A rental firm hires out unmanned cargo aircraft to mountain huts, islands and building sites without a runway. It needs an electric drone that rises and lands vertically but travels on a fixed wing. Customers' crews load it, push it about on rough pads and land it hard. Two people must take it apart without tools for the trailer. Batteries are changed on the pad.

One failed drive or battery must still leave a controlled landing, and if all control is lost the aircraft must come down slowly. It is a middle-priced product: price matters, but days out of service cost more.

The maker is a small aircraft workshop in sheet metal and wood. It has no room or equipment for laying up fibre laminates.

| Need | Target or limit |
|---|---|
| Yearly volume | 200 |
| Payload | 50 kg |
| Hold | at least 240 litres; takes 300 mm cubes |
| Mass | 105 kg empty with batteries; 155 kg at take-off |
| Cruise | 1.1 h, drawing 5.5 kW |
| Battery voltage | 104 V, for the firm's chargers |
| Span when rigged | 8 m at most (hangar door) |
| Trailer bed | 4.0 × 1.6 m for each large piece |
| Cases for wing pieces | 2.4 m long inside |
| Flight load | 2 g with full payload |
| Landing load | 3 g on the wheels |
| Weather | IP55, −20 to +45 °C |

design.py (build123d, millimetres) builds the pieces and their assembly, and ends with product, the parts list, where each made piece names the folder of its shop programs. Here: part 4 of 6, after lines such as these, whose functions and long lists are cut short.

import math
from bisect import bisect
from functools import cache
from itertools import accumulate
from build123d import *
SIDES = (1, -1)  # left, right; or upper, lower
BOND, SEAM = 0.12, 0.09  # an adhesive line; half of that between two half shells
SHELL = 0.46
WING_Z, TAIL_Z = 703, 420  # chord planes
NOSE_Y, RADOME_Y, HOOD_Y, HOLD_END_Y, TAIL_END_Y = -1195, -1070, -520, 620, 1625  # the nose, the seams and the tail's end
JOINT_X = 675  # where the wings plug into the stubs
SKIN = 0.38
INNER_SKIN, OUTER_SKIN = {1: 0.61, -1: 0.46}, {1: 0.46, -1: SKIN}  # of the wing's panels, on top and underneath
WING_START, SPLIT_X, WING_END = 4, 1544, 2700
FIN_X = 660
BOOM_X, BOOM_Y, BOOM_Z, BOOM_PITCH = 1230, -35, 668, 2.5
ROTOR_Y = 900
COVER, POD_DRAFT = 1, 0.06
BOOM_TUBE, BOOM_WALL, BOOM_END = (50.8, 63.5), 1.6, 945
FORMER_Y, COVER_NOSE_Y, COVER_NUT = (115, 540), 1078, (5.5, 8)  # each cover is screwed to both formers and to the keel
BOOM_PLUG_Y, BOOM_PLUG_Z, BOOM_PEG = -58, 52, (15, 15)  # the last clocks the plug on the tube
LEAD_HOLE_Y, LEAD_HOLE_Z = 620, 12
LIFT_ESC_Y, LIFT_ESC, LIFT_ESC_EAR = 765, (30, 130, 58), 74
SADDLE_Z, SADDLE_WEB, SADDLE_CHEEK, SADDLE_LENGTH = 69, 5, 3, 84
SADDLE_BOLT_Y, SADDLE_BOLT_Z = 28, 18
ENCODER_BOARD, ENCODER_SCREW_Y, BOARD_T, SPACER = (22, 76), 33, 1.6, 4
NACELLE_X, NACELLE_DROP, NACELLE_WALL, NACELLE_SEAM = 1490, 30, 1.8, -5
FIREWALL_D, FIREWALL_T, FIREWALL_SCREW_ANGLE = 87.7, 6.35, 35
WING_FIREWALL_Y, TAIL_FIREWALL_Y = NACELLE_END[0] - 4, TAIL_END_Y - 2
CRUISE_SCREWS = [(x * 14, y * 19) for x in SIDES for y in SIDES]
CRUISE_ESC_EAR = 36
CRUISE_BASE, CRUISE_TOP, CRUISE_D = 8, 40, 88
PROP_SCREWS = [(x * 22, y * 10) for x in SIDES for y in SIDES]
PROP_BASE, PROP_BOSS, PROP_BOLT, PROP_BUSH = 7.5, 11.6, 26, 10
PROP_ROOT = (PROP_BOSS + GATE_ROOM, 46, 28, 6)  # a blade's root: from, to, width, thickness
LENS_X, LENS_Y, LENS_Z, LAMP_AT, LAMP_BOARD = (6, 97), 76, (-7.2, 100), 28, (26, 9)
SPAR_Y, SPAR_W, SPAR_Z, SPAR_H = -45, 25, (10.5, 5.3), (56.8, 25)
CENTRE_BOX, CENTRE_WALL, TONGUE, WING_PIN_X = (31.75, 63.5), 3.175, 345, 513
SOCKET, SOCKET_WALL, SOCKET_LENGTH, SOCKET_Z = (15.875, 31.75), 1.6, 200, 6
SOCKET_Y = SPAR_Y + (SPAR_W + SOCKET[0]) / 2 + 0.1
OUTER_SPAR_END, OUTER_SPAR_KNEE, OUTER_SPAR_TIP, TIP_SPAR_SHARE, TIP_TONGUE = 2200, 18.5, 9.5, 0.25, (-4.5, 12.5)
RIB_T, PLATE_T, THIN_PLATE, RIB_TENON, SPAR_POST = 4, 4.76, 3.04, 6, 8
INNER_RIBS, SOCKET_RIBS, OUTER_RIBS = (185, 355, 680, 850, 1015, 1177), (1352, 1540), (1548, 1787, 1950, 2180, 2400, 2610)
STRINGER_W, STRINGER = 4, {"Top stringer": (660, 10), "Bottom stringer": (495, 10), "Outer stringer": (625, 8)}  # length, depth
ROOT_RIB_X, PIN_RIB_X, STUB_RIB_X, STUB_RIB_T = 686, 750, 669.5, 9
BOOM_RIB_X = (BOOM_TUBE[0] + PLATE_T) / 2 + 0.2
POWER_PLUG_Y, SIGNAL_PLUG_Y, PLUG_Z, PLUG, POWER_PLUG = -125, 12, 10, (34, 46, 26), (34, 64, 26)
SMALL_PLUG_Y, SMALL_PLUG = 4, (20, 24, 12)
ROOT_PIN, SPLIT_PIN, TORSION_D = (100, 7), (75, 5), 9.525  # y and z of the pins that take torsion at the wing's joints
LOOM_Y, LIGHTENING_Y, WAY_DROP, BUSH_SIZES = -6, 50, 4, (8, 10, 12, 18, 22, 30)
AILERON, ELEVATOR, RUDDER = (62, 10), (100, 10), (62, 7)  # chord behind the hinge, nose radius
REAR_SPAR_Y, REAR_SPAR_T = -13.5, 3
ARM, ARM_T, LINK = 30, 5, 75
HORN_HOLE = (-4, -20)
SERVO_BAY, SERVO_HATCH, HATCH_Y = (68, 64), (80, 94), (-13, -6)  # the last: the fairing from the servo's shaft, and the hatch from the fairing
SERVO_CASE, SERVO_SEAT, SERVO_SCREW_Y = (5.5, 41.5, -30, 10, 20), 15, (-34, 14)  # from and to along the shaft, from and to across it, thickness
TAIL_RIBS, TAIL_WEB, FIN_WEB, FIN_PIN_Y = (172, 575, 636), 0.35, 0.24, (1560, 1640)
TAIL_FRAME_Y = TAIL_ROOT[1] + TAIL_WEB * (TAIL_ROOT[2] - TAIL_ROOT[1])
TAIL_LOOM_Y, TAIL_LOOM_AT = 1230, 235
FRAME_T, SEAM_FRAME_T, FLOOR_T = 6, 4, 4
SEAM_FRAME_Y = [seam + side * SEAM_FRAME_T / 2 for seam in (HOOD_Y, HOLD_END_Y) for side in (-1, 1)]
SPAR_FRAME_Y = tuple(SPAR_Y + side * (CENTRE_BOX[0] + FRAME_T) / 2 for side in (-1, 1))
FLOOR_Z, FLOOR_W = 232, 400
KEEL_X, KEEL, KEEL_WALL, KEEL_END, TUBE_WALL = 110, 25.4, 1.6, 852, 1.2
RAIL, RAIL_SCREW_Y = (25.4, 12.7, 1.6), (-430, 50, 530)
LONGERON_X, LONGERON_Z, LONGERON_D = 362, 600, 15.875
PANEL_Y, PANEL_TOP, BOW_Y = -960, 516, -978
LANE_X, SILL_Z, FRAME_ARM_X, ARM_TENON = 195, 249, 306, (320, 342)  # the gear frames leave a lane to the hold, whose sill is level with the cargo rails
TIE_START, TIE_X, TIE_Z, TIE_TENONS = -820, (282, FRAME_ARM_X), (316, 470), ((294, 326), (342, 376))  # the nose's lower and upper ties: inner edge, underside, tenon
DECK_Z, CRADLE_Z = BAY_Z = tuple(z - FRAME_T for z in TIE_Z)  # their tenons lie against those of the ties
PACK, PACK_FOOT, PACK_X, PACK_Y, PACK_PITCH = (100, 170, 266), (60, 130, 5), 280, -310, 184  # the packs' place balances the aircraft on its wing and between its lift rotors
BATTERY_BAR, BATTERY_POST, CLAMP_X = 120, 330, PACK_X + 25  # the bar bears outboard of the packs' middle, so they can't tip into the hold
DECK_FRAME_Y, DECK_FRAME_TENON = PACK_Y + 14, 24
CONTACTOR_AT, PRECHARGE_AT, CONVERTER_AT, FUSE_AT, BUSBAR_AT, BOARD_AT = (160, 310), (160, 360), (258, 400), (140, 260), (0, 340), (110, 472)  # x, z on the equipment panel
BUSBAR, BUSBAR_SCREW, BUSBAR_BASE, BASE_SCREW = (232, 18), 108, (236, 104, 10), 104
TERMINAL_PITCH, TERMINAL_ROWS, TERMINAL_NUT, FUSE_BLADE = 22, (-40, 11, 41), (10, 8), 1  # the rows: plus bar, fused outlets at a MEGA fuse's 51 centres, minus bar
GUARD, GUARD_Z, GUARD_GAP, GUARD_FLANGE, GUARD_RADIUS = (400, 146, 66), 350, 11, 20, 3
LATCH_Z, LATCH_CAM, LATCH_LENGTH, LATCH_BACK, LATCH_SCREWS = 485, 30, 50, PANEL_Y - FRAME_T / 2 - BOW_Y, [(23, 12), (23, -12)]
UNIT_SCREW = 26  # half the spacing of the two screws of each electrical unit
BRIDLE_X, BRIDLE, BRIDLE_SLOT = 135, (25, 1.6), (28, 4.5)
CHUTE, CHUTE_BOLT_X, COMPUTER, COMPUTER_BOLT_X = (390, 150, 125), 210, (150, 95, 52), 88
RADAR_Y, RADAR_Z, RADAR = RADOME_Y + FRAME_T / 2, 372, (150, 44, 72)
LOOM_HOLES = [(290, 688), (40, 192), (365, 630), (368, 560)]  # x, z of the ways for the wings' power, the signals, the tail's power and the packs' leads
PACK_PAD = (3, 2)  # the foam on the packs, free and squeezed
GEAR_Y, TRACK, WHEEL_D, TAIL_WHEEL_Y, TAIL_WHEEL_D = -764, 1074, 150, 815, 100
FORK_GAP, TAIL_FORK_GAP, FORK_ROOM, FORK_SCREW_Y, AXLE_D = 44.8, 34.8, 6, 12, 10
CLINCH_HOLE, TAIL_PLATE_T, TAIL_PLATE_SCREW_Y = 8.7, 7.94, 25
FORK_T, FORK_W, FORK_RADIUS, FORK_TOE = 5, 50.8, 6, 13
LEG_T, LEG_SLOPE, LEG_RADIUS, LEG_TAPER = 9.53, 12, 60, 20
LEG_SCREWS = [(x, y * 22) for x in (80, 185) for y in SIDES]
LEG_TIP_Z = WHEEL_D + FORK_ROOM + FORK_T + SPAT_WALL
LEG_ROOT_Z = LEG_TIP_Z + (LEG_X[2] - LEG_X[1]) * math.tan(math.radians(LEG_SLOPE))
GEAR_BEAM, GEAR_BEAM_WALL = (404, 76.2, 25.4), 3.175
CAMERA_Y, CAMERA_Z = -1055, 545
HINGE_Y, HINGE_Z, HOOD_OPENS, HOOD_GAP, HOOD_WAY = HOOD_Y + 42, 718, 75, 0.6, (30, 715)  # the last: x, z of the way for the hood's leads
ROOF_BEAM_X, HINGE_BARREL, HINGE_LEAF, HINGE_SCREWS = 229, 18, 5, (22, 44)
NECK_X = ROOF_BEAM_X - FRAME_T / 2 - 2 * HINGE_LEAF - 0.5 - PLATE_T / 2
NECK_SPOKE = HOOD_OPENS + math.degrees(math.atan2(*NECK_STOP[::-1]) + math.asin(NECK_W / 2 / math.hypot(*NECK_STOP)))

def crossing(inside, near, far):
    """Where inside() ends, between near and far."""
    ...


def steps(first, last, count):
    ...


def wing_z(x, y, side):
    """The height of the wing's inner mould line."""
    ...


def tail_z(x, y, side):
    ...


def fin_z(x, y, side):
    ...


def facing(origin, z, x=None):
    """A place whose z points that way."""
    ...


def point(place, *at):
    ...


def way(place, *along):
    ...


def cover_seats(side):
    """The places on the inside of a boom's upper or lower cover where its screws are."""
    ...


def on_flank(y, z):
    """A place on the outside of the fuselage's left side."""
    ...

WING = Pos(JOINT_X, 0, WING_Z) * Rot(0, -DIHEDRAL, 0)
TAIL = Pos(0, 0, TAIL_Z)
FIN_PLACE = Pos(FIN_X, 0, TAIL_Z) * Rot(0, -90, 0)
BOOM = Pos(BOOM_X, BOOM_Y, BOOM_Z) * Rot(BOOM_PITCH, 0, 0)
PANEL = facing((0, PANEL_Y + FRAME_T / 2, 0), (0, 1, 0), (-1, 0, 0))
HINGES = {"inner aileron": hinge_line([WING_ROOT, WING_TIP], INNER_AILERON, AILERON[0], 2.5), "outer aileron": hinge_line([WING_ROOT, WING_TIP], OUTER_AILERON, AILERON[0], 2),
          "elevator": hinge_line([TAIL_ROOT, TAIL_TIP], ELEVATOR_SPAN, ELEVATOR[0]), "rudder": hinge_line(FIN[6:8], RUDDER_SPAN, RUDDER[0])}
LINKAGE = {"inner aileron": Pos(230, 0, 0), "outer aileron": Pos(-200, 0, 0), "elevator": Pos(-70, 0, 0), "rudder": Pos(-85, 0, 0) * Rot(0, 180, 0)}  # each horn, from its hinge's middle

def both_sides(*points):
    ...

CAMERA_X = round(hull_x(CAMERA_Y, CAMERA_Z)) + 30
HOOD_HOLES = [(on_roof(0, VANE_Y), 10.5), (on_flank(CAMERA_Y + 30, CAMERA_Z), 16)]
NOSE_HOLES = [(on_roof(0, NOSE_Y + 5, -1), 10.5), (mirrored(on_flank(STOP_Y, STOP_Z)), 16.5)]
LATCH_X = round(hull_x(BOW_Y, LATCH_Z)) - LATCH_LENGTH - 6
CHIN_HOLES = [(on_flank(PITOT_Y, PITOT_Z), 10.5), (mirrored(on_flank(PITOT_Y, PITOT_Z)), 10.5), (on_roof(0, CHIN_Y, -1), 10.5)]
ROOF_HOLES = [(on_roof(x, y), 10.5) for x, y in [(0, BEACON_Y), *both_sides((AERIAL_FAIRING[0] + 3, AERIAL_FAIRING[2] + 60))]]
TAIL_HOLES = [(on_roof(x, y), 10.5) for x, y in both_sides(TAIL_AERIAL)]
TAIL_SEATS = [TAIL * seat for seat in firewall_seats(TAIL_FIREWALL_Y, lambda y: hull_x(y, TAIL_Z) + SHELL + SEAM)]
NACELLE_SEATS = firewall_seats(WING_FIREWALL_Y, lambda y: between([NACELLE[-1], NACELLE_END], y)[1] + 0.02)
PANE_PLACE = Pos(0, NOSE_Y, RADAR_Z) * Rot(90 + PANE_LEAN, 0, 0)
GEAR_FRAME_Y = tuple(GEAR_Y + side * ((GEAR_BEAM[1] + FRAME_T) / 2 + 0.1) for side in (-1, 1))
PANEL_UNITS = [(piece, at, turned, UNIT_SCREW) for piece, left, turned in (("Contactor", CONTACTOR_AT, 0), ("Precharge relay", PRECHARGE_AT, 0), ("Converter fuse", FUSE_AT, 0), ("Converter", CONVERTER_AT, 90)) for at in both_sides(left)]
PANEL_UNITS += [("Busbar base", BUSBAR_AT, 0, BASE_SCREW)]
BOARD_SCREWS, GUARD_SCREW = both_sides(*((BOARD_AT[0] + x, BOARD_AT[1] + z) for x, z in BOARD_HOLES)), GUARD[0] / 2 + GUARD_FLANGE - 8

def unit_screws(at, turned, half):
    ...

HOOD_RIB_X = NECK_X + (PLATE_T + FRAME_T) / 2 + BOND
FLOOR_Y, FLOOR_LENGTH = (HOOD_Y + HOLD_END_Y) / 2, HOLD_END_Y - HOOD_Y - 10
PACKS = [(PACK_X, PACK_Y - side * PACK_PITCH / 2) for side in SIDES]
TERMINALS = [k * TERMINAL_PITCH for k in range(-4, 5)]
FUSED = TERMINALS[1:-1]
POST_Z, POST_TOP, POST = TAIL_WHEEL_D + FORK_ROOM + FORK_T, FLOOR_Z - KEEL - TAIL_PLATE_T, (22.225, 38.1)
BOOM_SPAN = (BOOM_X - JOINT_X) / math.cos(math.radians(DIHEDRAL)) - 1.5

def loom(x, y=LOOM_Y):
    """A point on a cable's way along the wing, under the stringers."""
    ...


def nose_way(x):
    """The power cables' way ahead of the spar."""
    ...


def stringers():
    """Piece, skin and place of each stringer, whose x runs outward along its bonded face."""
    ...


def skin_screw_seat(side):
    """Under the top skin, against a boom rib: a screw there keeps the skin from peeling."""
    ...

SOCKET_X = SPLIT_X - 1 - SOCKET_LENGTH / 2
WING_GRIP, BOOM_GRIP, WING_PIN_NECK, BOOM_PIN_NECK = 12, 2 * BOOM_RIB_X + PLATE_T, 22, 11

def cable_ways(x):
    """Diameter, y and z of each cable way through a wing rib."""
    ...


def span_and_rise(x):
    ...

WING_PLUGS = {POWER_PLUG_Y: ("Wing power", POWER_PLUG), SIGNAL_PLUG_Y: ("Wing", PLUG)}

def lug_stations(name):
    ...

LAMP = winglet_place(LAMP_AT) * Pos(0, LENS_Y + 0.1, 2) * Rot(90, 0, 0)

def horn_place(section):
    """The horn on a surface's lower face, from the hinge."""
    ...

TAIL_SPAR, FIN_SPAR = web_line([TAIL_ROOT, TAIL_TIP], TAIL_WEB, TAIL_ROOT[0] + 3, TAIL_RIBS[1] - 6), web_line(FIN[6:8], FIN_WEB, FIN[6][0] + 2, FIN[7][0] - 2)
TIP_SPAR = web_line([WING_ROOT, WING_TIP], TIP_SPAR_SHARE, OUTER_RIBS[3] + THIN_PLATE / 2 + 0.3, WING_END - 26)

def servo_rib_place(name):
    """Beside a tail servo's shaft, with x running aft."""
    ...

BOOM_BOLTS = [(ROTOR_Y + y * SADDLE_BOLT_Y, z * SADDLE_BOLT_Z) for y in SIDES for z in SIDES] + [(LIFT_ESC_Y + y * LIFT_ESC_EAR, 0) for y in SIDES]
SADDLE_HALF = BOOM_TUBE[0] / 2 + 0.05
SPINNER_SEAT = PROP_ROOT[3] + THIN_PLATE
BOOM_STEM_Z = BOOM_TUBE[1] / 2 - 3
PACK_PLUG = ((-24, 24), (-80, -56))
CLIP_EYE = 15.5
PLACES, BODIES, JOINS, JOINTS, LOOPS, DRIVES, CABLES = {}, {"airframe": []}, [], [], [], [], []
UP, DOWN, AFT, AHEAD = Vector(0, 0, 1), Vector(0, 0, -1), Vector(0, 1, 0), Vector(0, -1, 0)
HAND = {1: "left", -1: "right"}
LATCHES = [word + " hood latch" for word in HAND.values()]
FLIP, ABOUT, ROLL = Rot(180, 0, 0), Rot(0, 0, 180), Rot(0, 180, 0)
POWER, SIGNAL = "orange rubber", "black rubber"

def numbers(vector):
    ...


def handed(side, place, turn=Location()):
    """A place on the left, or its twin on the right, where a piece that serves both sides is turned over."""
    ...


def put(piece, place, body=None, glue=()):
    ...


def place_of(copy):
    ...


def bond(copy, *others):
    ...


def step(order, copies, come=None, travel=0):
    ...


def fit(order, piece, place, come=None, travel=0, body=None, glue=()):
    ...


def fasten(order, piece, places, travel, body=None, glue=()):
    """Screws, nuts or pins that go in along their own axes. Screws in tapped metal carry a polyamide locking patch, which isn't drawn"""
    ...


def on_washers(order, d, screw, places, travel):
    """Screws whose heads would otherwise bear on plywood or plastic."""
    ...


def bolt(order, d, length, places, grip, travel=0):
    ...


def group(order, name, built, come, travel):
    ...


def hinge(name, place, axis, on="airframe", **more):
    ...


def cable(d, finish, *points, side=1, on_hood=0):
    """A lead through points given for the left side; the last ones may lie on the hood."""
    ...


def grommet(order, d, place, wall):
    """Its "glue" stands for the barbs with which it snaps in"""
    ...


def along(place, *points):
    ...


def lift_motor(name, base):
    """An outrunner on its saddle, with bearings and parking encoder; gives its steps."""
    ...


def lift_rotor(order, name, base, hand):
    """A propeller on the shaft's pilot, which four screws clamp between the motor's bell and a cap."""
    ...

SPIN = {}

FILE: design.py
def boom(side):
    """Gives the steps of a boom, and those of its rotors, which go on when it hangs under the wing."""
    order, later, frame = [], [], handed(side, BOOM)
    up, wall = way(frame, 0, 0, 1), BOOM_TUBE[0] / 2
    tube = fit(order, "Boom tube", frame)
    fit(order, "Boom plug", frame * Pos(0, BOOM_PLUG_Y, 0), up, 50, glue=[tube])
    for end, word in ((-1, "front"), (1, "rear")):
        pod = frame * (ABOUT if end < 0 else Location())
        out, flank = way(pod, 0, 1, 0), lambda x, y, z: pod * Pos(x, y, z) * Rot(0, math.copysign(90, x), 0)
        formers = [fit(order, piece, pod * Pos(0, y, 0), out, BOOM_END - y + 20, glue=[tube]) for piece, y in zip(("Boom former", "Pod former"), FORMER_Y)]
        fasten(order, "Boom sleeve", [flank(wall, *p) for p in BOOM_BOLTS], 150, glue=[tube])
        for x in (wall, -wall):
            grommet(order, 22, flank(x, LEAD_HOLE_Y, LEAD_HOLE_Z), tube)
            fit(order, "Lift motor controller", flank(x, LIFT_ESC_Y, 0), way(pod, x / wall, 0, 0), 100)
        bolt(order, 4, 65, [flank(wall + 4, LIFT_ESC_Y + k * LIFT_ESC_EAR, 0) for k in SIDES], 2 * wall + 8)
        formers.append(fit(order, "Pod keel", pod, out, 40, glue=[tube]))
        rotors = [(f"{HAND[side]} {word} {level} rotor", pod * Pos(0, ROTOR_Y, 0) * turned * Pos(0, 0, SADDLE_Z), k) for level, turned, k in (("upper", Location(), 1), ("lower", ROLL, -1))]
        for name, base, k in rotors:
            group(order, name + " motor", lift_motor(name, base), up * k, 150)
            cheek = SADDLE_HALF + SADDLE_CHEEK
            bolt(order, 6, 65, [flank(cheek, ROTOR_Y + y * SADDLE_BOLT_Y, k * SADDLE_BOLT_Z) for y in SIDES], 2 * cheek)
            cable(8, POWER, *along(pod, *((k * 5, end * BOOM_PLUG_Y + y, BOOM_STEM_Z - z) for y, z in ((5, 0), (6, 8), (14, 22), (40, 30), (100, 28))), (k * 6, 250, LEAD_HOLE_Z), *((k * x, LEAD_HOLE_Y + y, LEAD_HOLE_Z) for x, y in ((6, -50), (10, -18), (24, 0), (38, 18))), (k * 38, LIFT_ESC_Y - LIFT_ESC[1] / 2, LEAD_HOLE_Z)))
            cable(8, POWER, *along(pod, (k * 36, 820, k * 29), (k * 36, 828, k * 56), (k * 36, 846, k * 86)))
            cable(3, SIGNAL, *along(pod, (k * 32, 785, k * 29), (k * 22, 805, k * 48), (k * 4, 850, k * 42), (0, 874, k * 43), (0, 880, k * 53)))
        for piece, k in (("Lower boom cover", -1), ("Upper boom cover", 1)):
            seats = [pod * seat for seat in cover_seats(k)]
            for seat, former, turn in zip(seats, formers, (90, 90, 0)):
                fasten(order, "Cover nut", [seat * Pos(0, 0, -BOND) * Rot(0, 0, turn)], 120, glue=[former])
            cover = fit(order, piece, pod, up * k, 160)
            for seat in seats:
                on_washers(order, 3, "Button screw M3x8", [seat * Pos(0, 0, COVER + 0.04)], 120)
        fit(order, "Lead fairing", pod, up, 60, glue=[cover])
        for name, base, k in rotors:
            SPIN[name] = side * end
            lift_rotor(later, name, base, side * end * k)
    return order, later


def pusher(order, name, base, hand, seats):
    """A cruise motor and its controller on a firewall that four screws hold, and a propeller that pushes toward the nose."""
    built, out = [], way(base, 0, 0, 1)
    front, hub = base * Pos(0, 0, -FIREWALL_T) * FLIP, base * Pos(0, 0, CRUISE_TOP + PROP_BASE)
    grommet(built, 12, front * Pos(0, 34, 0), fit(built, "Cruise firewall", base))
    motor = [put("Cruise motor stator", base), put("Cruise motor bell", base, name)]
    step(built, motor, out, 20)
    fasten(built, "Cap screw M4x12", [front * Pos(*p) for p in CRUISE_SCREWS], 30)
    fit(built, "Cruise motor controller", front, -out, 20)
    fasten(built, "Cap screw M4x12", [front * Pos(x, y, 6) for x, y in both_sides((CRUISE_ESC_EAR, 0))], 70)
    group(order, name + " motor", built, out, 400)
    for seat in seats:
        fasten(order, "Button screw M3x8", [seat], 120)
    fit(order, "Propeller hub", base * Pos(0, 0, CRUISE_TOP), out, 300, name)
    fasten(order, "Cap screw M4x12", [hub * Pos(*p) for p in PROP_SCREWS], 300, name)
    for turned in (Location(), ABOUT):
        fit(order, "Propeller blade CCW" if hand > 0 else "Propeller blade CW", hub * Pos(0, 0, PROP_ROOT[3] / 2) * turned * ROLL, out, 300, name)
    fasten(order, "Propeller blade bush", [hub * Pos(0, k * PROP_BOLT, 0) for k in SIDES], 300, name)
    fit(order, "Propeller clamp", hub * Pos(0, 0, PROP_ROOT[3]), out, 300, name)
    fasten(order, "Cap screw M5x16", [hub * Pos(0, k * PROP_BOLT, SPINNER_SEAT) for k in SIDES], 300, name)
    fit(order, "Spinner", hub, out, 300, name)
    fasten(order, "Cap screw M4x12", [hub * Pos(0, 0, SPINNER_SEAT + 3)], 300, name)
    cable(5, POWER, *along(base, (0, -13, -42), (0, -28, -26), (0, -33, -2), (0, -34, CRUISE_BASE + 1)))
    hinge(name, base * Pos(0, 0, CRUISE_TOP / 2), (0, 0, -1))
    SPIN[name] = hand
    DRIVES.append({"joint": name, "by": motor, "rated": 5, "peak": 7, "speed": 6000 * 6})


def control(inside, outside, side, kind, parent, height, section, throw, spar, rib, cover, wall=SKIN):
    """A control surface: its servo goes on the rear spar and a rib before the skins close, the surface, hatch, push rod and fairing after.
    The hinge rod is bonded only beside the middle lug. The hatch's "glue" is tape, which is peeled off to change the servo"""
    name, line = f"{HAND[side]} {kind}", HINGES[kind][0]
    middle, horn = handed(side, parent * line, ROLL), handed(side, parent * line * LINKAGE[kind])
    eye, shaft = point(horn_place(section), *HORN_HOLE, 0), horn * Pos(0, -LINK, 0)
    turn = crossing(lambda a: (point(Pos(0, -LINK, 0) * Rot(a, 0, 0), 0, 0, -ARM) - eye).length > LINK, -20, 20)
    tip, aft, beside = point(Pos(0, -LINK, 0) * Rot(turn, 0, 0), 0, 0, -ARM), way(horn, 0, 1, 0), way(horn, -1, 0, 0)
    built, (case, arm) = [], (shaft * ROLL, ABOUT) if side > 0 else (shaft, Location())
    fit(built, "Servo frame", case, glue=[spar, rib])
    unit = [put("Servo case", case), put("Servo output arm", shaft * Rot(turn, 0, 0) * arm, name + " servo")]
    step(built, unit, way(case, -1, 0, 0), 50)
    fasten(built, "Cap screw M3x10", [case * Pos(SERVO_SEAT - 2.5, y, 0) * Rot(0, -90, 0) for y in SERVO_SCREW_Y], 40)
    inside += [{"group": name + " servo", "steps": built}, {"put": [f"@{name} servo"], "path": [numbers(way(case, -6, 0, 0)), numbers(way(horn, 0, 0, -80))]}]
    built = []
    surface = fit(built, kind.capitalize(), middle, body=name)
    step(built, [put("Hinge lug", middle * Pos(x, 0, 0), glue=[spar]) for x in lug_stations(kind)], -aft, 30)
    fit(built, kind.capitalize() + " rod", middle, beside, HINGES[kind][1] + 80, name, [surface])
    fit(built, "Control horn", horn * horn_place(section), way(horn, 0, 0, -1), 20, name, [surface])
    outside += [{"group": name, "steps": built}, {"put": ["@" + name], "path": [numbers(aft * 3.5), numbers((AFT if kind == "elevator" else aft) * 150)]}]
    local = line * LINKAGE[kind] * Pos(0, HATCH_Y[0] - LINK, 0)
    face, (wide, long) = 1 if way(local, 0, 0, -1).Z > 0 else -1, (size / 2 for size in SERVO_HATCH)
    on_skin = lambda x, y: Vector((p := point(local, x, y, 0)).X, p.Y, height(p.X, p.Y, face))
    across = on_skin(wide, 0) - on_skin(-wide, 0)
    normal = (on_skin(0, long) - on_skin(0, -long)).cross(across).normalized()
    crown = max(normal.dot(on_skin(k * wide, y + HATCH_Y[1]) - on_skin(0, 0)) for k in SIDES for y in steps(-long, long, 20))
    seat = handed(side, parent * facing(on_skin(0, 0), normal, -across) * Pos(0, 0, crown + wall + 0.03))
    hatch = fit(outside, "Servo hatch", seat, way(seat, 0, 0, 1), 80, glue=[cover])
    slope = math.degrees(math.atan2(eye.Z - tip.Z, eye.Y - tip.Y))
    fit(outside, "Push rod", horn * Pos((eye + tip) / 2) * Pos(-ARM_T, 0, 0) * Rot(slope, 0, 0), way(horn, 0, 0, -1), 80, name + " rod")
    for end, body in ((tip, name + " servo"), (eye, name)):
        fasten(outside, "Link screw", [horn * Pos(end) * Pos(-ARM_T / 2, 0, 0) * Rot(0, -90, 0)], 30, body)
    fit(outside, "Servo fairing", seat * Pos(0, 0, SKIN + BOND - 1), way(seat, 0, 0, 1), 80, glue=[hatch])
    hinge(name + " servo", shaft, (1, 0, 0), range=[-throw, throw])
    hinge(name + " rod", horn * Pos(tip), (1, 0, 0), name + " servo")
    hinge(name, horn, (1, 0, 0))
    LOOPS.append({"between": [name + " rod", name], "at": numbers(point(horn, *eye)), "axis": numbers(-beside)})
    DRIVES.append({"joint": name + " servo", "by": unit, "rated": 4, "peak": 7, "speed": 300})

def wing_panel(order, side, part, ribs, servo_rib, rear_ribs=()):
    """Closes a wing panel over its ribs: rear spar, servo, stringers, skins and aileron. Gives the skins."""
    kind, frame, after = f"{part} aileron", handed(side, WING), []
    spar = fit(order, f"{part.capitalize()} rear spar", handed(side, WING * HINGES[kind][0] * Pos(0, REAR_SPAR_Y, 0), ABOUT), AFT, 60, glue=[*ribs, *rear_ribs])
    skins = [put(f"{HAND[side].capitalize()} {part} {face} skin", frame, glue=[*ribs, *rear_ribs, spar]) for face in ("top", "bottom")]
    bond(*skins)
    control(order, after, side, kind, WING, wing_z, AILERON, 20, spar, servo_rib, skins[1], (INNER_SKIN if part == "inner" else OUTER_SKIN)[-1])
    for piece, face, place in stringers():
        if (place.position.X < SPLIT_X) == (part == "inner"):
            (length, deep), seat = STRINGER[piece], handed(side, WING * place, ABOUT)
            crossed = [rib for rib in ribs if -RIB_T / 2 < point(WING.inverse(), abs((p := place_of(rib).position).X), 0, p.Z).X - place.position.X < length + RIB_T / 2]
            fit(order, piece, seat * Pos(0, 0, -deep / 2), way(seat, 0, 0, 1), 60, glue=[skins[face < 0], *crossed, *rear_ribs * (place.position.Y > SPAR_Y and place.position.X < INNER_RIBS[0])])
    for copy, k in zip(skins, SIDES):
        step(order, [copy], UP * k, 160)
    order += after
    return skins


def inner_wing(side):
    order, at, word = [], lambda *p: handed(side, WING * Pos(*p)), HAND[side].capitalize()
    upright = lambda x, y=0, z=0, turn=Location(): handed(side, Pos(x, y, WING_Z + z), turn)
    out = way(at(0, 0, 0), side, 0, 0)
    spar = fit(order, "Main spar", handed(side, WING * Pos(0, SPAR_Y, 0), ABOUT) * Rot(90, 0, 0))
    square = [(piece, at(x, 0, 0)) for piece, x in zip(("Root bay rib", "Wing rib 1", "Splice rib", "Wing rib 2", "Wing rib 3", "Aileron servo rib", "Socket rib", "Inner joint rib"), INNER_RIBS + SOCKET_RIBS)]
    # the boom ribs are bonded while two pins and a length of boom tube hold them in line
    stations = [("Root rib", upright(ROOT_RIB_X)), *square[:2], ("Inner boom rib", upright(BOOM_X - BOOM_RIB_X)), ("Outer boom rib", upright(BOOM_X + BOOM_RIB_X)), *square[2:]]
    ribs = [fit(order, piece, place, out, JOINT_X + SPLIT_X + 20 - abs(place.position.X), glue=[spar]) for piece, place in stations]
    for k, rib in zip((-1, 1), ribs[3:5]):
        span, rise = span_and_rise(BOOM_X + k * BOOM_RIB_X)
        for d, y, z in cable_ways(span):
            grommet(order, d, upright(BOOM_X + k * BOOM_GRIP / 2, y, z + rise) * Rot(0, side * k * 90, 0), rib)
        fasten(order, "Cover nut", [handed(side, skin_screw_seat(k) * Pos(0, 0, -0.25))], 40, glue=[rib])
    for d, y, z in cable_ways(SOCKET_RIBS[0])[:2]:
        grommet(order, d, at(SOCKET_RIBS[0] - THIN_PLATE / 2, y, z) * Rot(0, -side * 90, 0), ribs[-2])
    fit(order, "Spar socket", handed(side, WING * Pos(SOCKET_X, SOCKET_Y, SOCKET_Z), ABOUT), out, SOCKET_LENGTH + 20, glue=[spar, *ribs[-2:]])
    fit(order, "Boom socket", handed(side, BOOM * Pos(0, BOOM_PLUG_Y, 0)), DOWN, 120, glue=ribs[3:5])
    inward = Vector(-side, 0, 0)
    for y, (kind, _) in WING_PLUGS.items():
        fit(order, kind + " plug", upright(JOINT_X, y, PLUG_Z, ABOUT), inward, 400, glue=ribs[:1])
    pin_rib = fit(order, "Pin rib", upright(PIN_RIB_X), AFT, 200)
    fit(order, "Joint pin", upright(PIN_RIB_X + 8, *ROOT_PIN) * Rot(0, -side * 90, 0), inward, 450, glue=[ribs[0], pin_rib])
    fit(order, "Outer wing socket", handed(side, WING * Pos(SPLIT_X, SMALL_PLUG_Y, SOCKET_Z), ABOUT), out, 40, glue=ribs[-1:])
    skins = wing_panel(order, side, "inner", ribs, ribs[-3], [pin_rib])
    for k in SIDES:
        fasten(order, "Button screw M3x8", [handed(side, skin_screw_seat(k) * Pos(0, 0, INNER_SKIN[1] + 0.12))], 40)
    fit(order, word + " pin fairing", at(0, 0, 0), UP, 40, glue=skins[:1])
    axis = at(NACELLE_X, 0, -NACELLE_DROP)
    nacelle = [fit(order, f"{word} nacelle {end}", axis, come, 320, glue=skins) for end, come in (("nose", AHEAD), ("tail", AFT))]
    bond(*nacelle)
    pusher(order, HAND[side] + " pusher", axis * Pos(0, WING_FIREWALL_Y, 0) * Rot(90, 180, 0), side, [axis * seat for seat in NACELLE_SEATS])
    spans = (*INNER_RIBS[:2], BOOM_SPAN - BOOM_RIB_X, BOOM_SPAN + BOOM_RIB_X, *INNER_RIBS[2:], SOCKET_RIBS[0])
    beside = lambda p, y, z=0: (p[0], p[1] + y, p[2] + z)
    for k in SIDES:
        cable(11, POWER, *along(WING, (PLUG[0] + 0.5, POWER_PLUG_Y + 6 + 12 * k, 8), *(beside(nose_way(x), 6 * k, -3) for x in (*spans[:2], spans[2] - 30, spans[2])), (BOOM_SPAN + 6 - 9 * k, -104, -6)), side=side)
    cable(7, POWER, *along(WING, (PLUG[0] + 0.5, POWER_PLUG_Y - 23, 8), *(beside(nose_way(x), 0, 7) for x in spans[:4]), *map(nose_way, spans[4:]), (NACELLE_X - 55, -76, 4), (NACELLE_X - 10, nose_way(NACELLE_X)[1] + 4, -12), (NACELLE_X + 12, -62, -38), (NACELLE_X + 4, -10, -50), (NACELLE_X, 90, -34), (NACELLE_X, WING_FIREWALL_Y - FIREWALL_T - 52, -30)), side=side)
    cable(5, SIGNAL, *along(WING, (PLUG[0] + 0.5, SIGNAL_PLUG_Y - 12, 8), *map(loom, spans), (SPLIT_X - SMALL_PLUG[0], SMALL_PLUG_Y - 4, SOCKET_Z)), side=side)
    cable(3, SIGNAL, *along(WING, (PLUG[0] + 0.5, SIGNAL_PLUG_Y + 12, 8), *(loom(x, LIGHTENING_Y) for x in spans[:-2])), *servo_lead("inner aileron", INNER_RIBS[-1]), side=side)
    return order


def servo_lead(name, x):
    """Through the servo's rib at x, to the front of its case."""
    shaft = WING * HINGES[name][0] * LINKAGE[name] * Pos(0, -LINK, 0)
    return along(WING, *(loom(x + k, LOOM_Y + 2) for k in (-20, 2))) + along(shaft, (-34, SERVO_CASE[2] - 13, 7), (-20, SERVO_CASE[2], 7.5))


def outer_wing(side):
    order, at, word = [], lambda *p: handed(side, WING * Pos(*p)), HAND[side].capitalize()
    out = way(at(0, 0, 0), side, 0, 0)
    spar = fit(order, "Outer spar", handed(side, WING * Pos(0, SOCKET_Y, 0), ABOUT) * Rot(90, 0, 0))
    names = ["Outer joint rib", *(f"Wing rib {k}" for k in range(4, 9))]
    ribs = [fit(order, piece, at(x, 0, 0), out, OUTER_SPAR_END - x + 20, glue=[spar]) for piece, x in zip(names, OUTER_RIBS[:4])]
    fit(order, "Outer wing plug", handed(side, WING * Pos(SPLIT_X, SMALL_PLUG_Y, SOCKET_Z), ABOUT), -out, 240, glue=ribs[:1])
    fit(order, "Torsion pin", at(SPLIT_X + 14, *SPLIT_PIN) * Rot(0, -side * 90, 0), -out, 240, glue=ribs[:1])
    tip = fit(order, "Tip spar", place := handed(side, WING * TIP_SPAR[0], ABOUT), way(place, 1, 0, 0), 260, glue=ribs[2:])
    ribs += [fit(order, piece, at(x, 0, 0), AFT, 30, glue=[tip]) for piece, x in zip(names[4:], OUTER_RIBS[4:])]
    for x, rib in zip(OUTER_RIBS[2:4], ribs[2:]):
        (d, y, z), = cable_ways(x)
        grommet(order, d, at(x - THIN_PLATE / 2, y, z) * Rot(0, -side * 90, 0), rib)
    skins = wing_panel(order, side, "outer", ribs, ribs[1])
    bond(tip, *skins)
    winglet = fit(order, word + " winglet", at(WING_END, 0, 0), out, 40, glue=skins)
    fit(order, ("Red" if side > 0 else "Green") + " lamp board", handed(side, WING * Pos(WING_END, 0, 0) * LAMP), AHEAD, 200, glue=[winglet])
    fit(order, "Red lens" if side > 0 else "Green lens", at(WING_END, 0, 0), AHEAD, 200, glue=[winglet])
    start = SPLIT_X + SMALL_PLUG[0]
    cable(3, SIGNAL, point(WING, start, SMALL_PLUG_Y + 6, SOCKET_Z), *servo_lead("outer aileron", OUTER_RIBS[1]), side=side)
    cable(2.5, SIGNAL, *along(WING, (start, SMALL_PLUG_Y - 6, SOCKET_Z), *(loom(OUTER_RIBS[1] + x, LOOM_Y - 2) for x in (-20, 0, 50)), *(loom(x, LIGHTENING_Y) for x in (OUTER_RIBS[2] - 25, *OUTER_RIBS[2:])), (WING_END - 26, LENS_Y + 8, 1.2), (WING_END + 4, LENS_Y + 9, 3.3), (WING_END + LAMP.position.X - 3, LENS_Y + 1, 5)), side=side)
    return order


def fin(side):
    order, after, frame, word = [], [], handed(side, FIN_PLACE), HAND[side].capitalize()
    inboard = Vector(-side, 0, 0)
    outer = fit(order, word + " fin outer skin", frame)
    webs = [fit(order, piece, handed(side, FIN_PLACE * place, turn), inboard, 50, glue=[outer])
            for piece, place, turn in (("Fin root rib", Location(Plane.YZ), ROLL), ("Fin spar", FIN_SPAR[0], ABOUT), ("Fin rear spar", HINGES["rudder"][0] * Pos(0, REAR_SPAR_Y, 0), ABOUT), ("Rudder servo rib", servo_rib_place("rudder"), ABOUT))]
    bond(*webs[2:])
    inner = put(word + " fin inner skin", frame, glue=[outer, *webs])
    control(order, after, side, "rudder", FIN_PLACE, fin_z, RUDDER, 25, *webs[2:], inner)
    step(order, [inner], inboard, 60)
    grommet(order, 10, handed(side, FIN_PLACE * Pos(0, y := sum(FIN_PIN_Y) / 2, fin_z(0, y + 7, 1) + SKIN + BOND)), webs[0])
    return order + after, webs[0], inner


def tail():
    order, after = [], []
    top = fit(order, "Tailplane top skin", TAIL)
    bottom = put("Tailplane bottom skin", TAIL * ROLL, glue=[top])
    web = lambda piece, place: fit(order, piece, place, DOWN, 60, glue=[top, bottom])
    web("Tail centre spar", TAIL * Pos(0, TAIL_FRAME_Y, 0))
    for side in SIDES:
        ribs = [web(piece, TAIL * Pos(side * x, 0, 0)) for piece, x in zip(("Tail root rib", "Tail pin rib", "Tail tip rib"), TAIL_RIBS)]
        web("Tail spar", handed(side, TAIL * TAIL_SPAR[0], ABOUT))
        spar = web("Tail rear spar", handed(side, TAIL * HINGES["elevator"][0] * Pos(0, REAR_SPAR_Y, 0), ABOUT))
        bond(rib := web("Elevator servo rib", handed(side, TAIL * servo_rib_place("elevator"), ABOUT)), spar)
        control(order, after, side, "elevator", TAIL, tail_z, ELEVATOR, 25, spar, rib, bottom)
        built, root, inner = fin(side)
        step(after, [put("Joint pin", TAIL * Pos(side * (FIN_X + 8), y, 0) * Rot(0, -side * 90, 0), glue=[root, *ribs[1:]]) for y in FIN_PIN_Y], Vector(side, 0, 0), 120)
        group(after, HAND[side] + " fin", built, Vector(side, 0, 0), 80)
        bond(inner, top, bottom)
        lead, middle = TAIL * HINGES["elevator"][0] * LINKAGE["elevator"] * Pos(-26, -LINK, 0), sum(FIN_PIN_Y) / 2
        roof = [(20, SPAR_FRAME_Y[1] + FRAME_T / 2 + COMPUTER[1], 705), (60, 350, 660), (70, HOLD_END_Y, 585), (80, TAIL_FRAME_Y, TAIL_Z + 72), (10, 1185, TAIL_Z + 62), (14, TAIL_LOOM_Y, TAIL_Z + 28), (60, TAIL_LOOM_Y + 6, TAIL_Z + 2), (TAIL_RIBS[0], TAIL_LOOM_Y + 10, TAIL_Z)]
        cable(4, SIGNAL, *roof, *along(lead, (-40, -62, 7.5), (-10, -52, 7.5), (0, SERVO_CASE[2], 7.5)), side=side)
        rudder = FIN_PLACE * HINGES["rudder"][0] * LINKAGE["rudder"] * Pos(-26, -LINK, 0)
        cable(3, SIGNAL, *along(lead, (0, SERVO_CASE[2], -7.5), (10, -60, -7.5)), (TAIL_RIBS[1] - 30, middle, TAIL_Z), (TAIL_RIBS[1], middle, TAIL_Z), (FIN_X - 12, middle, TAIL_Z), (FIN_X - 2.5, middle, TAIL_Z + 2.5), (FIN_X, middle, TAIL_Z + 12),
              (FIN_X, middle + 40, TAIL_Z + 32), (FIN_X, middle + 80, TAIL_Z + 40), *along(rudder, (0, SERVO_CASE[2] - 16, 7.5), (0, SERVO_CASE[2], 7.5)), side=side)
    step(order, [bottom], DOWN, 80)
    return order + after, (top, bottom)


def wheel(name, piece, axle, gap, place, order):
    fit(order, piece, place * Rot(0, 90, 0), DOWN, 160, name)
    seat = place * Pos(-gap / 2, 0, 0) * Rot(0, 90, 0)
    fasten(order, axle, [seat], 120)
    fasten(order, "Lock nut M8", [seat * Pos(0, 0, -FORK_T) * FLIP], 60)
    hinge(name, place, (1, 0, 0))


def on_panel(x, z, out=0):
    return PANEL * Pos(-x, z, out)


def busbars(order, base):
    """Each terminal is a screw, the lugs, a bar or fuse and a nut: metal on metal."""
    top, (plus, outlet, minus) = on_panel(*BUSBAR_AT, BUSBAR_BASE[2] + THIN_PLATE), TERMINAL_ROWS
    seats = [(x, y) for y in TERMINAL_ROWS for x in (FUSED if y == outlet else TERMINALS)]
    fasten(order, "Terminal nut", [top * Pos(x, y, -THIN_PLATE * (y != outlet)) for x, y in seats], 80, glue=[base])
    for y in (plus, minus):
        fit(order, "Busbar", top * Pos(0, y, -THIN_PLATE), AFT, 80)
        fasten(order, "Cap screw M4x12", [top * Pos(k * BUSBAR_SCREW, y) for k in SIDES], 80)
    for x in FUSED:
        fit(order, "Lift fuse" if abs(x) > TERMINAL_PITCH else "Cruise fuse", top * Pos(x, (plus + outlet) / 2), AFT, 80)
    fasten(order, "Terminal screw", [top * Pos(x, y, FUSE_BLADE * (x in FUSED and y != minus)) for x, y in seats], 80)


def equipment_panel():
    order, ahead = [], lambda x, z, out=0: on_panel(x, z, -FRAME_T - out) * ROLL
    panel = fit(order, "Equipment panel", Pos(0, PANEL_Y, 0))
    for piece, at, turned, half in PANEL_UNITS:
        unit = fit(order, piece, on_panel(*at) * Rot(0, 0, turned), AFT, 80)
        on_washers(order, 4, "Cap screw M4x16" if at == BUSBAR_AT else "Cap screw M4x12", [ahead(*p) for p in unit_screws(at, turned, half)], 40)
    busbars(order, unit)
    fit(order, "Busbar guard", on_panel(0, GUARD_Z), AFT, 80)
    feet = both_sides((GUARD_SCREW, GUARD_Z))
    on_washers(order, 4, "Cap screw M4x16", [on_panel(*p, COVER) for p in feet], 100)
    on_washers(order, 4, "Lock nut M4", [ahead(*p) for p in feet], 40)
    fasten(order, "Board spacer", [ahead(*p) for p in BOARD_SCREWS], 80)
    for at in both_sides(BOARD_AT):
        fit(order, "Safety board", ahead(*at, SPACER), AHEAD, 80)
    bolt(order, 3, 16, [ahead(*p, SPACER + BOARD_T) for p in BOARD_SCREWS], SPACER + BOARD_T + FRAME_T)
    for side, name in zip(SIDES, LATCHES):
        hub = Pos(LATCH_X, BOW_Y, LATCH_Z)
        latch = [put("Latch body", handed(side, hub, ROLL)), put("Latch cam", handed(side, hub, ABOUT), name)]
        step(order, latch, AHEAD, 40)
        on_washers(order, 4, "Cap screw M4x12", [on_panel(side * (LATCH_X + x), LATCH_Z + z) for x, z in LATCH_SCREWS], 100)
        hinge(name, handed(side, hub), (1, 0, 0), range=[0, 90], holds_by=latch)
    return order, panel


def skin_fitting(order, piece, place, shell, body=None):
    """Its "glue" stands for a bed of sealant and a nut on its stem"""
    fit(order, piece, place, way(place, 0, 0, 1), 60, body, [shell])


def hinge_leaves(side):
    return [facing((side * (ROOF_BEAM_X - FRAME_T / 2), HINGE_Y, HINGE_Z), (-side, 0, 0), leaf) for leaf in (AFT, AHEAD.rotate(Axis.X, NECK_SPOKE))]


def hood_hinge(order, side, frames):
    """A friction pivot on a roof beam."""
    built, inboard, (fixed, moving) = [], Vector(-side, 0, 0), hinge_leaves(side)
    beam = fit(built, "Roof beam", Pos(side * ROOF_BEAM_X, 0, 0), glue=frames)
    step(built, [put("Hinge fixed leaf", fixed), put("Hinge moving leaf", moving, "hood")], inboard, 40)
    on_washers(built, 4, "Cap screw M4x12", [fixed * Pos(x, 0, -FRAME_T) * FLIP for x in HINGE_SCREWS], 40)
    group(order, HAND[side] + " hood hinge", built, UP, 150)
    return beam


def gooseneck(order, side):
    """With the hood open, the goosenecks' screws free it."""
    neck, way_out = put("Gooseneck", Pos(side * NECK_X, HINGE_Y, HINGE_Z), "hood"), [[0, 0, -85], [0, -150, 0], [0, 0, 300]]
    screws = [put("Cap screw M4x10", hinge_leaves(side)[1] * Pos(x, 0, 2 * HINGE_LEAF + 0.5 + PLATE_T), "hood") for x in HINGE_SCREWS]
    order += [{"put": [neck], "path": way_out}, {"put": screws, "path": [[-side * 30, 0, 0], *way_out]}]
    return neck


CLIPS = [on_flank(y, z) * Pos(0, 0, -SHELL - 2.5 * BOND) * FLIP for y, z in ((-830, 512), (-700, 555))]
TIE_CLIPS = [Pos(sum(ARM_TENON) / 2, y, TIE_Z[1] + FRAME_T) for y in (-690, GEAR_Y)]
BAY_CLIP = on_flank(-335, 520) * Pos(0, 0, -SHELL - 2.5 * BOND) * FLIP


def battery_bays(order, spar_frame):
    """Decks and cradles, with the posts of the packs' clamps, go into the front spar frame."""
    decks, cradles = [], []
    for side in SIDES:
        built, shelf = [], lambda z: handed(side, Pos(0, 0, z + FRAME_T / 2), ROLL)
        decks.append(fit(built, "Battery deck", shelf(DECK_Z), glue=[spar_frame]))
        fasten(built, "Battery post", [Pos(side * CLAMP_X, PACK_Y, DECK_Z - 11 + BATTERY_POST)], 40)
        for seat in (Pos(side * CLAMP_X, PACK_Y, DECK_Z + FRAME_T), Pos(side * CLAMP_X, PACK_Y, DECK_Z) * FLIP):
            fasten(built, "Washer M6", [seat], BATTERY_POST)
            fasten(built, "Lock nut M6", [seat * Pos(0, 0, 1.6)], BATTERY_POST)
        cradles.append(fit(built, "Battery cradle", shelf(CRADLE_Z), UP, BATTERY_POST, glue=[spar_frame]))
        group(order, HAND[side] + " battery bay", built, AHEAD, 40)
    return decks, cradles


def nose_tub(keels, mouth):
    """The nose's shell with its frames, gear beam and ties; it slides onto the keels and into the frames of the hold's mouth."""
    order = []
    chin = fit(order, "Lower nose shell", Location(), glue=mouth[:1])
    bearers = [fit(order, piece, Pos(0, y, 0), UP, 600, glue=[chin, *keels * (y > GEAR_Y)]) for piece, y in zip(("Front gear frame", "Rear gear frame"), GEAR_FRAME_Y)]
    fit(order, "Gear beam", Pos(0, GEAR_Y, LEG_ROOT_Z + LEG_T + GEAR_BEAM[2] / 2), UP, 600, glue=bearers)
    for side in SIDES:
        ties = [fit(order, piece, handed(side, Pos(0, 0, z + FRAME_T / 2), ROLL), UP, 600, glue=[chin, *bearers, *mouth]) for piece, z in zip(("Lower nose tie", "Upper nose tie"), TIE_Z)]
        step(order, [put("Cable clip", handed(side, place), glue=ties[1:]) for place in TIE_CLIPS], UP, 400)
    return order, chin

def fuselage():
    order, here, spar_z = [], Location(), WING_Z + SPAR_Z[0]
    tub = fit(order, "Front belly shell", here)
    stern = fit(order, "Rear belly shell", here, AFT, 40, glue=[tub])
    for side in SIDES:
        fit(order, HAND[side].capitalize() + " inlet duct", here, Vector(-side * 0.6, 0, 0.8), 300, glue=[tub])

    built = []
    box = fit(built, "Centre spar", Pos(0, SPAR_Y, spar_z))
    frames = [fit(built, piece, Pos(0, y, 0), come, 40, glue=[box]) for piece, y, come in zip(("Front spar frame", "Rear spar frame"), SPAR_FRAME_Y, (AHEAD, AFT))]
    fasten(built, "Spar sleeve", [facing((k * x, SPAR_FRAME_Y[1] + FRAME_T / 2, spar_z), AFT) for x in (CHUTE_BOLT_X, COMPUTER_BOLT_X) for k in SIDES], 60, glue=[box])
    for side in SIDES:
        JOINS.append([sling := put("Bridle sling", Pos(side * BRIDLE_X, SPAR_Y, spar_z)), box, "tie"])
        built.append({"put": [sling], "in_place": "tied"})
    for piece, y, come, x in (("Flight computer", SPAR_FRAME_Y[1], AFT, COMPUTER_BOLT_X), ("Parachute", SPAR_FRAME_Y[0], AHEAD, CHUTE_BOLT_X)):
        seat = facing(Vector(0, y, spar_z) + come * (FRAME_T / 2), come, (-come.Y, 0, 0))
        fit(built, piece, seat, come, 40)
        bolt(built, 6, 55, [seat * Pos(k * x, 0, 3) for k in SIDES], 3 + CENTRE_BOX[0] + 2 * FRAME_T)
    decks, cradles = battery_bays(built, frames[0])
    frames.append(fit(built, "Hold frame", Pos(0, SEAM_FRAME_Y[1], 0), AHEAD, 40, glue=decks + cradles))
    bearer = fit(order, "Deck frame", Pos(0, DECK_FRAME_Y, 0), UP, 650, glue=[tub, *decks])
    group(order, "spar box", built, UP, 650)
    frames.append(fit(order, "Hold bulkhead", Pos(0, SEAM_FRAME_Y[2], 0), UP, 650))
    # the tail is bonded to the hold
    mates = [fit(order, piece, Pos(0, y, 0), come, 30, glue=[frame]) for piece, y, come, frame in zip(("Hood frame", "Tail cone frame"), SEAM_FRAME_Y[::3], (AHEAD, AFT), frames[2:])]
    bond(mates[0], *decks, *cradles)
    ribs, keels = [], []
    for side in SIDES:
        keels.append(fit(order, "Keel beam", Pos(side * KEEL_X, 0, FLOOR_Z - KEEL / 2), AFT, 1400, glue=[*frames, *mates, bearer]))
        fit(order, "Cable clip", handed(side, BAY_CLIP), Vector(-side * 0.6, 0, 0.8), 400, glue=[tub])
        fit(order, "Longeron", Pos(side * LONGERON_X, HOOD_Y - 10, LONGERON_Z) * Rot(-90, 0, 0), AHEAD, 540, glue=frames[:3])
        for piece, frame, y in zip(("Front stub rib", "Rear stub rib"), frames, (POWER_PLUG_Y, SIGNAL_PLUG_Y)):
            ribs.append(fit(order, piece, Pos(side * STUB_RIB_X, 0, WING_Z), UP, 100, glue=[frame]))
            fit(order, WING_PLUGS[y][0] + " socket", handed(side, Pos(JOINT_X, y, WING_Z + PLUG_Z), ABOUT), Vector(side, 0, 0), 50, glue=ribs[-1:])
    bond(tub, *frames[:3], *ribs[::2], *decks, *cradles)
    bond(stern, *frames[1::2], *ribs[1::2])
    fit(order, "Cargo floor", Pos(0, FLOOR_Y, FLOOR_Z), AHEAD, 1160)
    for side in SIDES:
        fit(order, "Cargo rail", Pos(side * KEEL_X, FLOOR_Y, FLOOR_Z + FLOOR_T), AHEAD, 1160)
    fasten(order, "Tapping screw", [Pos(x, y, FLOOR_Z + FLOOR_T + RAIL[2]) for x, y in both_sides(*((KEEL_X, y) for y in RAIL_SCREW_Y))], 600)
    fit(order, "Tail wheel plate", Pos(0, TAIL_WHEEL_Y, POST_TOP), DOWN, 100)
    fasten(order, "Tapping screw", [Pos(x * KEEL_X, TAIL_WHEEL_Y + y * TAIL_PLATE_SCREW_Y, POST_TOP) * FLIP for x in SIDES for y in SIDES], 100)
    beams = [hood_hinge(order, side, [frames[0], frames[2]]) for side in SIDES]
    necks = [gooseneck(order, side) for side in SIDES]

    built, chin = nose_tub(keels, [mates[0], frames[2]])
    group(order, "nose", built, AHEAD, 230)
    for side in SIDES:
        built, axle = [], handed(side, Pos(TRACK / 2, GEAR_Y, WHEEL_D / 2), ABOUT)
        yoke = fit(built, "Main fork", axle)
        for k in SIDES:
            JOINS.append([fit(built, "Clinch nut", axle * Pos(0, k * FORK_SCREW_Y, WHEEL_D / 2 + FORK_ROOM) * FLIP, DOWN, 120), yoke, "press"])
        wheel(HAND[side] + " wheel", "Main wheel", "Axle", FORK_GAP, axle, built)
        fit(built, "Wheel spat", axle, UP, 120)
        fit(built, "Gear leg", handed(side, Pos(0, GEAR_Y, LEG_TIP_Z), ABOUT), UP, 20)
        fasten(built, "Button screw M6x20", [Pos(side * TRACK / 2, GEAR_Y + k * FORK_SCREW_Y, LEG_TIP_Z + LEG_T) for k in SIDES], 80)
        group(order, HAND[side] + " gear", built, Vector(side, 0, 0), 640)
    fasten(order, "Cap screw M6x12", [Pos(x, GEAR_Y + y, LEG_ROOT_Z + LEG_T + GEAR_BEAM_WALL) for x, y in both_sides(*LEG_SCREWS)], 600)
    built, panel = equipment_panel()
    group(order, "equipment panel", built, UP, 600)
    bond(panel, chin)
    radar_frame = fit(order, "Radar frame", Pos(0, RADAR_Y, 0), UP, 600, glue=[chin])
    fit(order, "Obstacle radar", radar := facing((0, RADOME_Y, RADAR_Z), AHEAD), AHEAD, 30)
    on_washers(order, 4, "Cap screw M4x12", [radar * Pos(k * UNIT_SCREW, 0, -FRAME_T) * FLIP for k in SIDES], 30)
    built = []
    nose = fit(built, "Nose sensor cover", here, glue=[radar_frame, chin])
    fit(built, "Radar pane", PANE_PLACE, AFT, 150, glue=[nose])
    for piece, (place, _) in zip(("Obstacle camera", "Emergency stop button"), NOSE_HOLES):
        skin_fitting(built, piece, place, nose)
    group(order, "nose cover", built, AHEAD, 120)
    fit(order, "Hood rim seal", here, UP, 350, glue=[nose, chin])
    fit(order, "Hood frame seal", Pos(0, SEAM_FRAME_Y[0], 0), UP, 150, glue=mates[:1])
    for side in SIDES:
        step(order, [put("Cable clip", handed(side, place), glue=[chin]) for place in CLIPS], Vector(-side * 0.4, 0, 0.9), 400)
    for piece, (place, _) in zip(("Heated air probe", "Heated air probe", "Landing sensor"), CHIN_HOLES):
        skin_fitting(order, piece, place, chin)

    cone = [fit(order, "Lower tail shell", here, DOWN, 500, glue=mates[1:])]
    built, axle = [], Pos(0, TAIL_WHEEL_Y, TAIL_WHEEL_D / 2)
    fit(built, "Tail fork", axle)
    fit(built, "Tail wheel post", Pos(0, TAIL_WHEEL_Y, POST_Z), UP, 20)
    fasten(built, "Button screw M6x16", [Pos(0, TAIL_WHEEL_Y + k * FORK_SCREW_Y, POST_Z - FORK_T) * FLIP for k in SIDES], 100)
    wheel("tail wheel", "Tail wheel", "Tail axle", TAIL_FORK_GAP, axle, built)
    group(order, "tail gear", built, DOWN, 100)
    fasten(order, "Button screw M6x16", [Pos(0, TAIL_WHEEL_Y + k * FORK_SCREW_Y, POST_TOP + TAIL_PLATE_T) for k in SIDES], 600)
    built, (top, bottom) = tail()
    fit(order, "Lower tail frame", Pos(0, TAIL_FRAME_Y, 0), UP, 500, glue=[cone[0], bottom])
    group(order, "tail", built, UP, 600)
    bond(bottom, cone[0])
    built = []
    roof = fit(built, "Upper centre shell", here, glue=[tub, stern, *frames, *ribs, *beams])
    ledges = [fit(built, piece, here, DOWN, 150, glue=[roof]) for piece in ("Front lid ledge", "Rear lid ledge")]
    group(order, "roof", built, UP, 300)
    arch = fit(order, "Upper tail frame", Pos(0, TAIL_FRAME_Y, 0), UP, 450, glue=[top])
    built = []
    cone.append(fit(built, "Upper tail shell", here, glue=[mates[1], arch, top, cone[0]]))
    for place, _ in TAIL_HOLES:
        skin_fitting(built, "Radio aerial", place, cone[1])
    group(order, "tail roof", built, UP, 450)
    pusher(order, "tail pusher", Pos(0, TAIL_FIREWALL_Y, TAIL_Z) * Rot(90, 180, 0), 1, TAIL_SEATS)
    for piece, (place, _) in zip(("Beacon", "Satellite aerial", "Satellite aerial"), ROOF_HOLES):
        skin_fitting(order, piece, place, roof)
    for piece in ("Left aerial fairing", "Right aerial fairing"):
        fit(order, piece, here, UP, 120, glue=[roof])
    fit(order, "Parachute lid", here, UP, 120, glue=ledges)  # its "glue" is a bead of weak sealant, which the parachute peels open

    for side in SIDES:
        way_out = lambda lift, y: [[0, 0, lift], [-side * 70, 0, 0], [0, GEAR_Y - y, 0], [0, 0, 620]]  # out of the cradle, through the hold's mouth and up
        for (x, y), turned in zip(PACKS[::-1], (ABOUT, Location())):
            order.append({"put": [put("Battery pack", Pos(side * x, y, DECK_Z + FRAME_T) * turned)], "path": way_out(PACK_FOOT[2] + 1, y)})
        built, seat = [], Pos(side * CLAMP_X, PACK_Y, DECK_Z + FRAME_T + PACK[2] + PACK_PAD[1]) * Rot(0, 0, 90)
        bar = fit(built, "Battery bar", seat * Pos(0, 0, KEEL / 2))
        fit(built, "Battery pad", seat * Pos(0, 0, -PACK_PAD[0]), DOWN, 20, glue=[bar])
        order += [{"group": HAND[side] + " battery bar", "steps": built}, {"put": [f"@{HAND[side]} battery bar"], "path": way_out(50, PACK_Y)}]
        order.append({"put": [put("Knurled nut", seat * Pos(0, 0, KEEL))], "path": way_out(25, PACK_Y)})
    return order, roof, necks


def hang_hood(order, necks):
    """The hood is bonded to its goosenecks as it lies shut, which sets its fit."""
    built, here, pivot = [], Location(), Pos(NECK_X, HINGE_Y, HINGE_Z)
    hood = fit(built, "Hood", here, body="hood")
    bow = fit(built, "Hood bow", Pos(0, BOW_Y, 0), DOWN, 200, "hood", [hood])
    for side, neck in zip(SIDES, necks):
        fit(built, "Hood rib", Pos(side * HOOD_RIB_X, 0, 0), DOWN, 320, "hood", [hood, bow, neck])
    skin_fitting(built, "Wind vane", HOOD_HOLES[0][0], hood, "hood")
    pod = fit(built, "Camera pod", here, Vector(1, 0, 0), 200, "hood", [hood])
    fit(built, "Camera", facing((CAMERA_X + 4, CAMERA_Y + 14, CAMERA_Z), AHEAD), AHEAD, 160, "hood", [pod])
    order.append({"group": "hood", "steps": built})
    order.append({"put": ["@hood"], "path": [[0, -20, 0], [0, 0, 450]]})
    hinge("hood", pivot, (-1, 0, 0), range=[0, HOOD_OPENS], after=dict.fromkeys(LATCHES, 90), holds_by=["Hinge fixed leaf-1", "Hinge moving leaf-1"])


def panel(x, z, out):
    return on_panel(x, z, out).position


def power_harness():
    """The 104 V leads from the packs to the panel, and from there to the wings' sockets and the tail."""
    (loom_x, loom_z), _, (tail_x, tail_z), (pack_x, pack_z) = LOOM_HOLES
    (plus, outlet, minus), wall = (BUSBAR_AT[1] + y for y in TERMINAL_ROWS), GUARD_Z + GUARD[1] / 2
    lug = lambda k, z: panel(k * TERMINAL_PITCH, z + 5, BUSBAR_BASE[2] + 8)
    under_guard = lambda x: [panel(x, wall + z, GUARD_GAP / 2) for z in (-5, 5)]
    from_minus = lambda k, x=0: [lug(k, minus), *under_guard(k * TERMINAL_PITCH + x)]
    from_fuse = lambda k: [lug(k, outlet), panel(x := (k + 0.5) * TERMINAL_PITCH, minus, 20), *under_guard(x)]
    stud = lambda k, z=4: panel(CONTACTOR_AT[0] + 12 * k, CONTACTOR_AT[1] + z, 56)
    eyes = [panel(150, 486, 24), panel(270, 496, 34), panel(335, 500, 80), *(point(clip, 0, 0, CLIP_EYE) for clip in CLIPS)]
    to_wing = [*eyes, (335, -600, 655), (loom_x, HOOD_Y - 30, loom_z), (loom_x, HOOD_Y + 30, loom_z), (330, -220, 705), (450, POWER_PLUG_Y, 713), (JOINT_X - PLUG[0], POWER_PLUG_Y, WING_Z + PLUG_Z)]
    to_tail = [*(eye - Vector(9, 0, 0) for eye in eyes), *((tail_x, y, tail_z) for y in (HOOD_Y - 30, HOOD_Y + 30, SPAR_Y - 50, SPAR_Y + 50)), (290, 300, 610), (170, HOLD_END_Y, 570),
               (0, TAIL_FRAME_Y - 40, TAIL_Z + 76), (0, TAIL_FRAME_Y + 40, TAIL_Z + 80), (0, 1400, TAIL_Z + 30), (0, TAIL_FIREWALL_Y - FIREWALL_T - 52, TAIL_Z + 6)]
    strand = lambda beside, z: [Vector(p) + (Vector(beside, 0, z) if 1 < k < len(to_wing) - 2 else Vector(0, -beside, z)) for k, p in enumerate(to_wing)]
    for pole, start in zip(SIDES, (from_fuse(0), from_minus(0))):
        cable(4.5, POWER, *start, *(Vector(p) + UP * (2.3 * pole) for p in to_tail))
    for side in SIDES:
        for k, (x, y) in zip(SIDES, PACKS):
            to_stud = [stud(1), panel(CONTACTOR_AT[0] + 12 + 6 * k, outlet, 54), *under_guard(CONTACTOR_AT[0] + 12 + 6 * k)]
            for pole, end in zip(SIDES, (to_stud, from_minus(3.5 + k / 2))):
                plug, beside = Vector(x + PACK_PLUG[0][1], y + k * sum(PACK_PLUG[1]) / 2 + 5 * pole, DECK_Z + FRAME_T + PACK[2] + 10), Vector(5 * pole, 0, 5 * k)
                holds = [*[point(BAY_CLIP, 0, 0, CLIP_EYE)] * (k < 0), Vector(pack_x, HOOD_Y, pack_z), *(point(clip, 0, 0, CLIP_EYE) for clip in TIE_CLIPS)]
                cable(9, POWER, plug, plug + Vector(28, -8, 0), *(p + beside for p in holds), panel(290 + 4 * pole, 486 + 5 * k, 90 - 4 * pole), panel(195 + 5 * k, 468 + 5 * k, 28 - 5 * pole), *end[::-1], side=side)
        cable(12, POWER, stud(-1, 0), panel(122, plus + 8, 54), panel(100, plus + 5, 36), lug(4, plus) + AFT * 2, side=side)
        for k in SIDES:
            cable(2.5, POWER, stud(k), panel(CONTACTOR_AT[0] + 24 * k, PRECHARGE_AT[1] - 20, 50), panel(PRECHARGE_AT[0] + 24 * k, PRECHARGE_AT[1] - 8, 22), side=side)
            for pole, start in zip(SIDES, (from_fuse(2.5 + k / 2), from_minus(1.5 + k / 2))):
                cable(7, POWER, *start, *strand(3.6 * k, 3.6 * pole), side=side)
        for pole, start in zip(SIDES, (from_fuse(1), from_minus(1, -6))):
            cable(4.5, POWER, *start, *strand(0, 9 * pole), side=side)
        cable(3, POWER, stud(1, -4), panel(186, 286, 44), *(panel(186 - k, wall - GUARD[1] + 3 - k, 8 - k / 3) for k in (0, 8)), panel(FUSE_AT[0] + 33, FUSE_AT[1] + 3, 8), side=side)
        cable(3, POWER, panel(FUSE_AT[0] + 33, FUSE_AT[1] - 3, 12), panel(215, 280, 14), panel(CONVERTER_AT[0], CONVERTER_AT[1] - 60, 12), side=side)
        cable(3, POWER, *from_minus(4, 10), panel(150, wall + 22, 18), panel(CONVERTER_AT[0] - 28, wall + 14, 12), side=side)
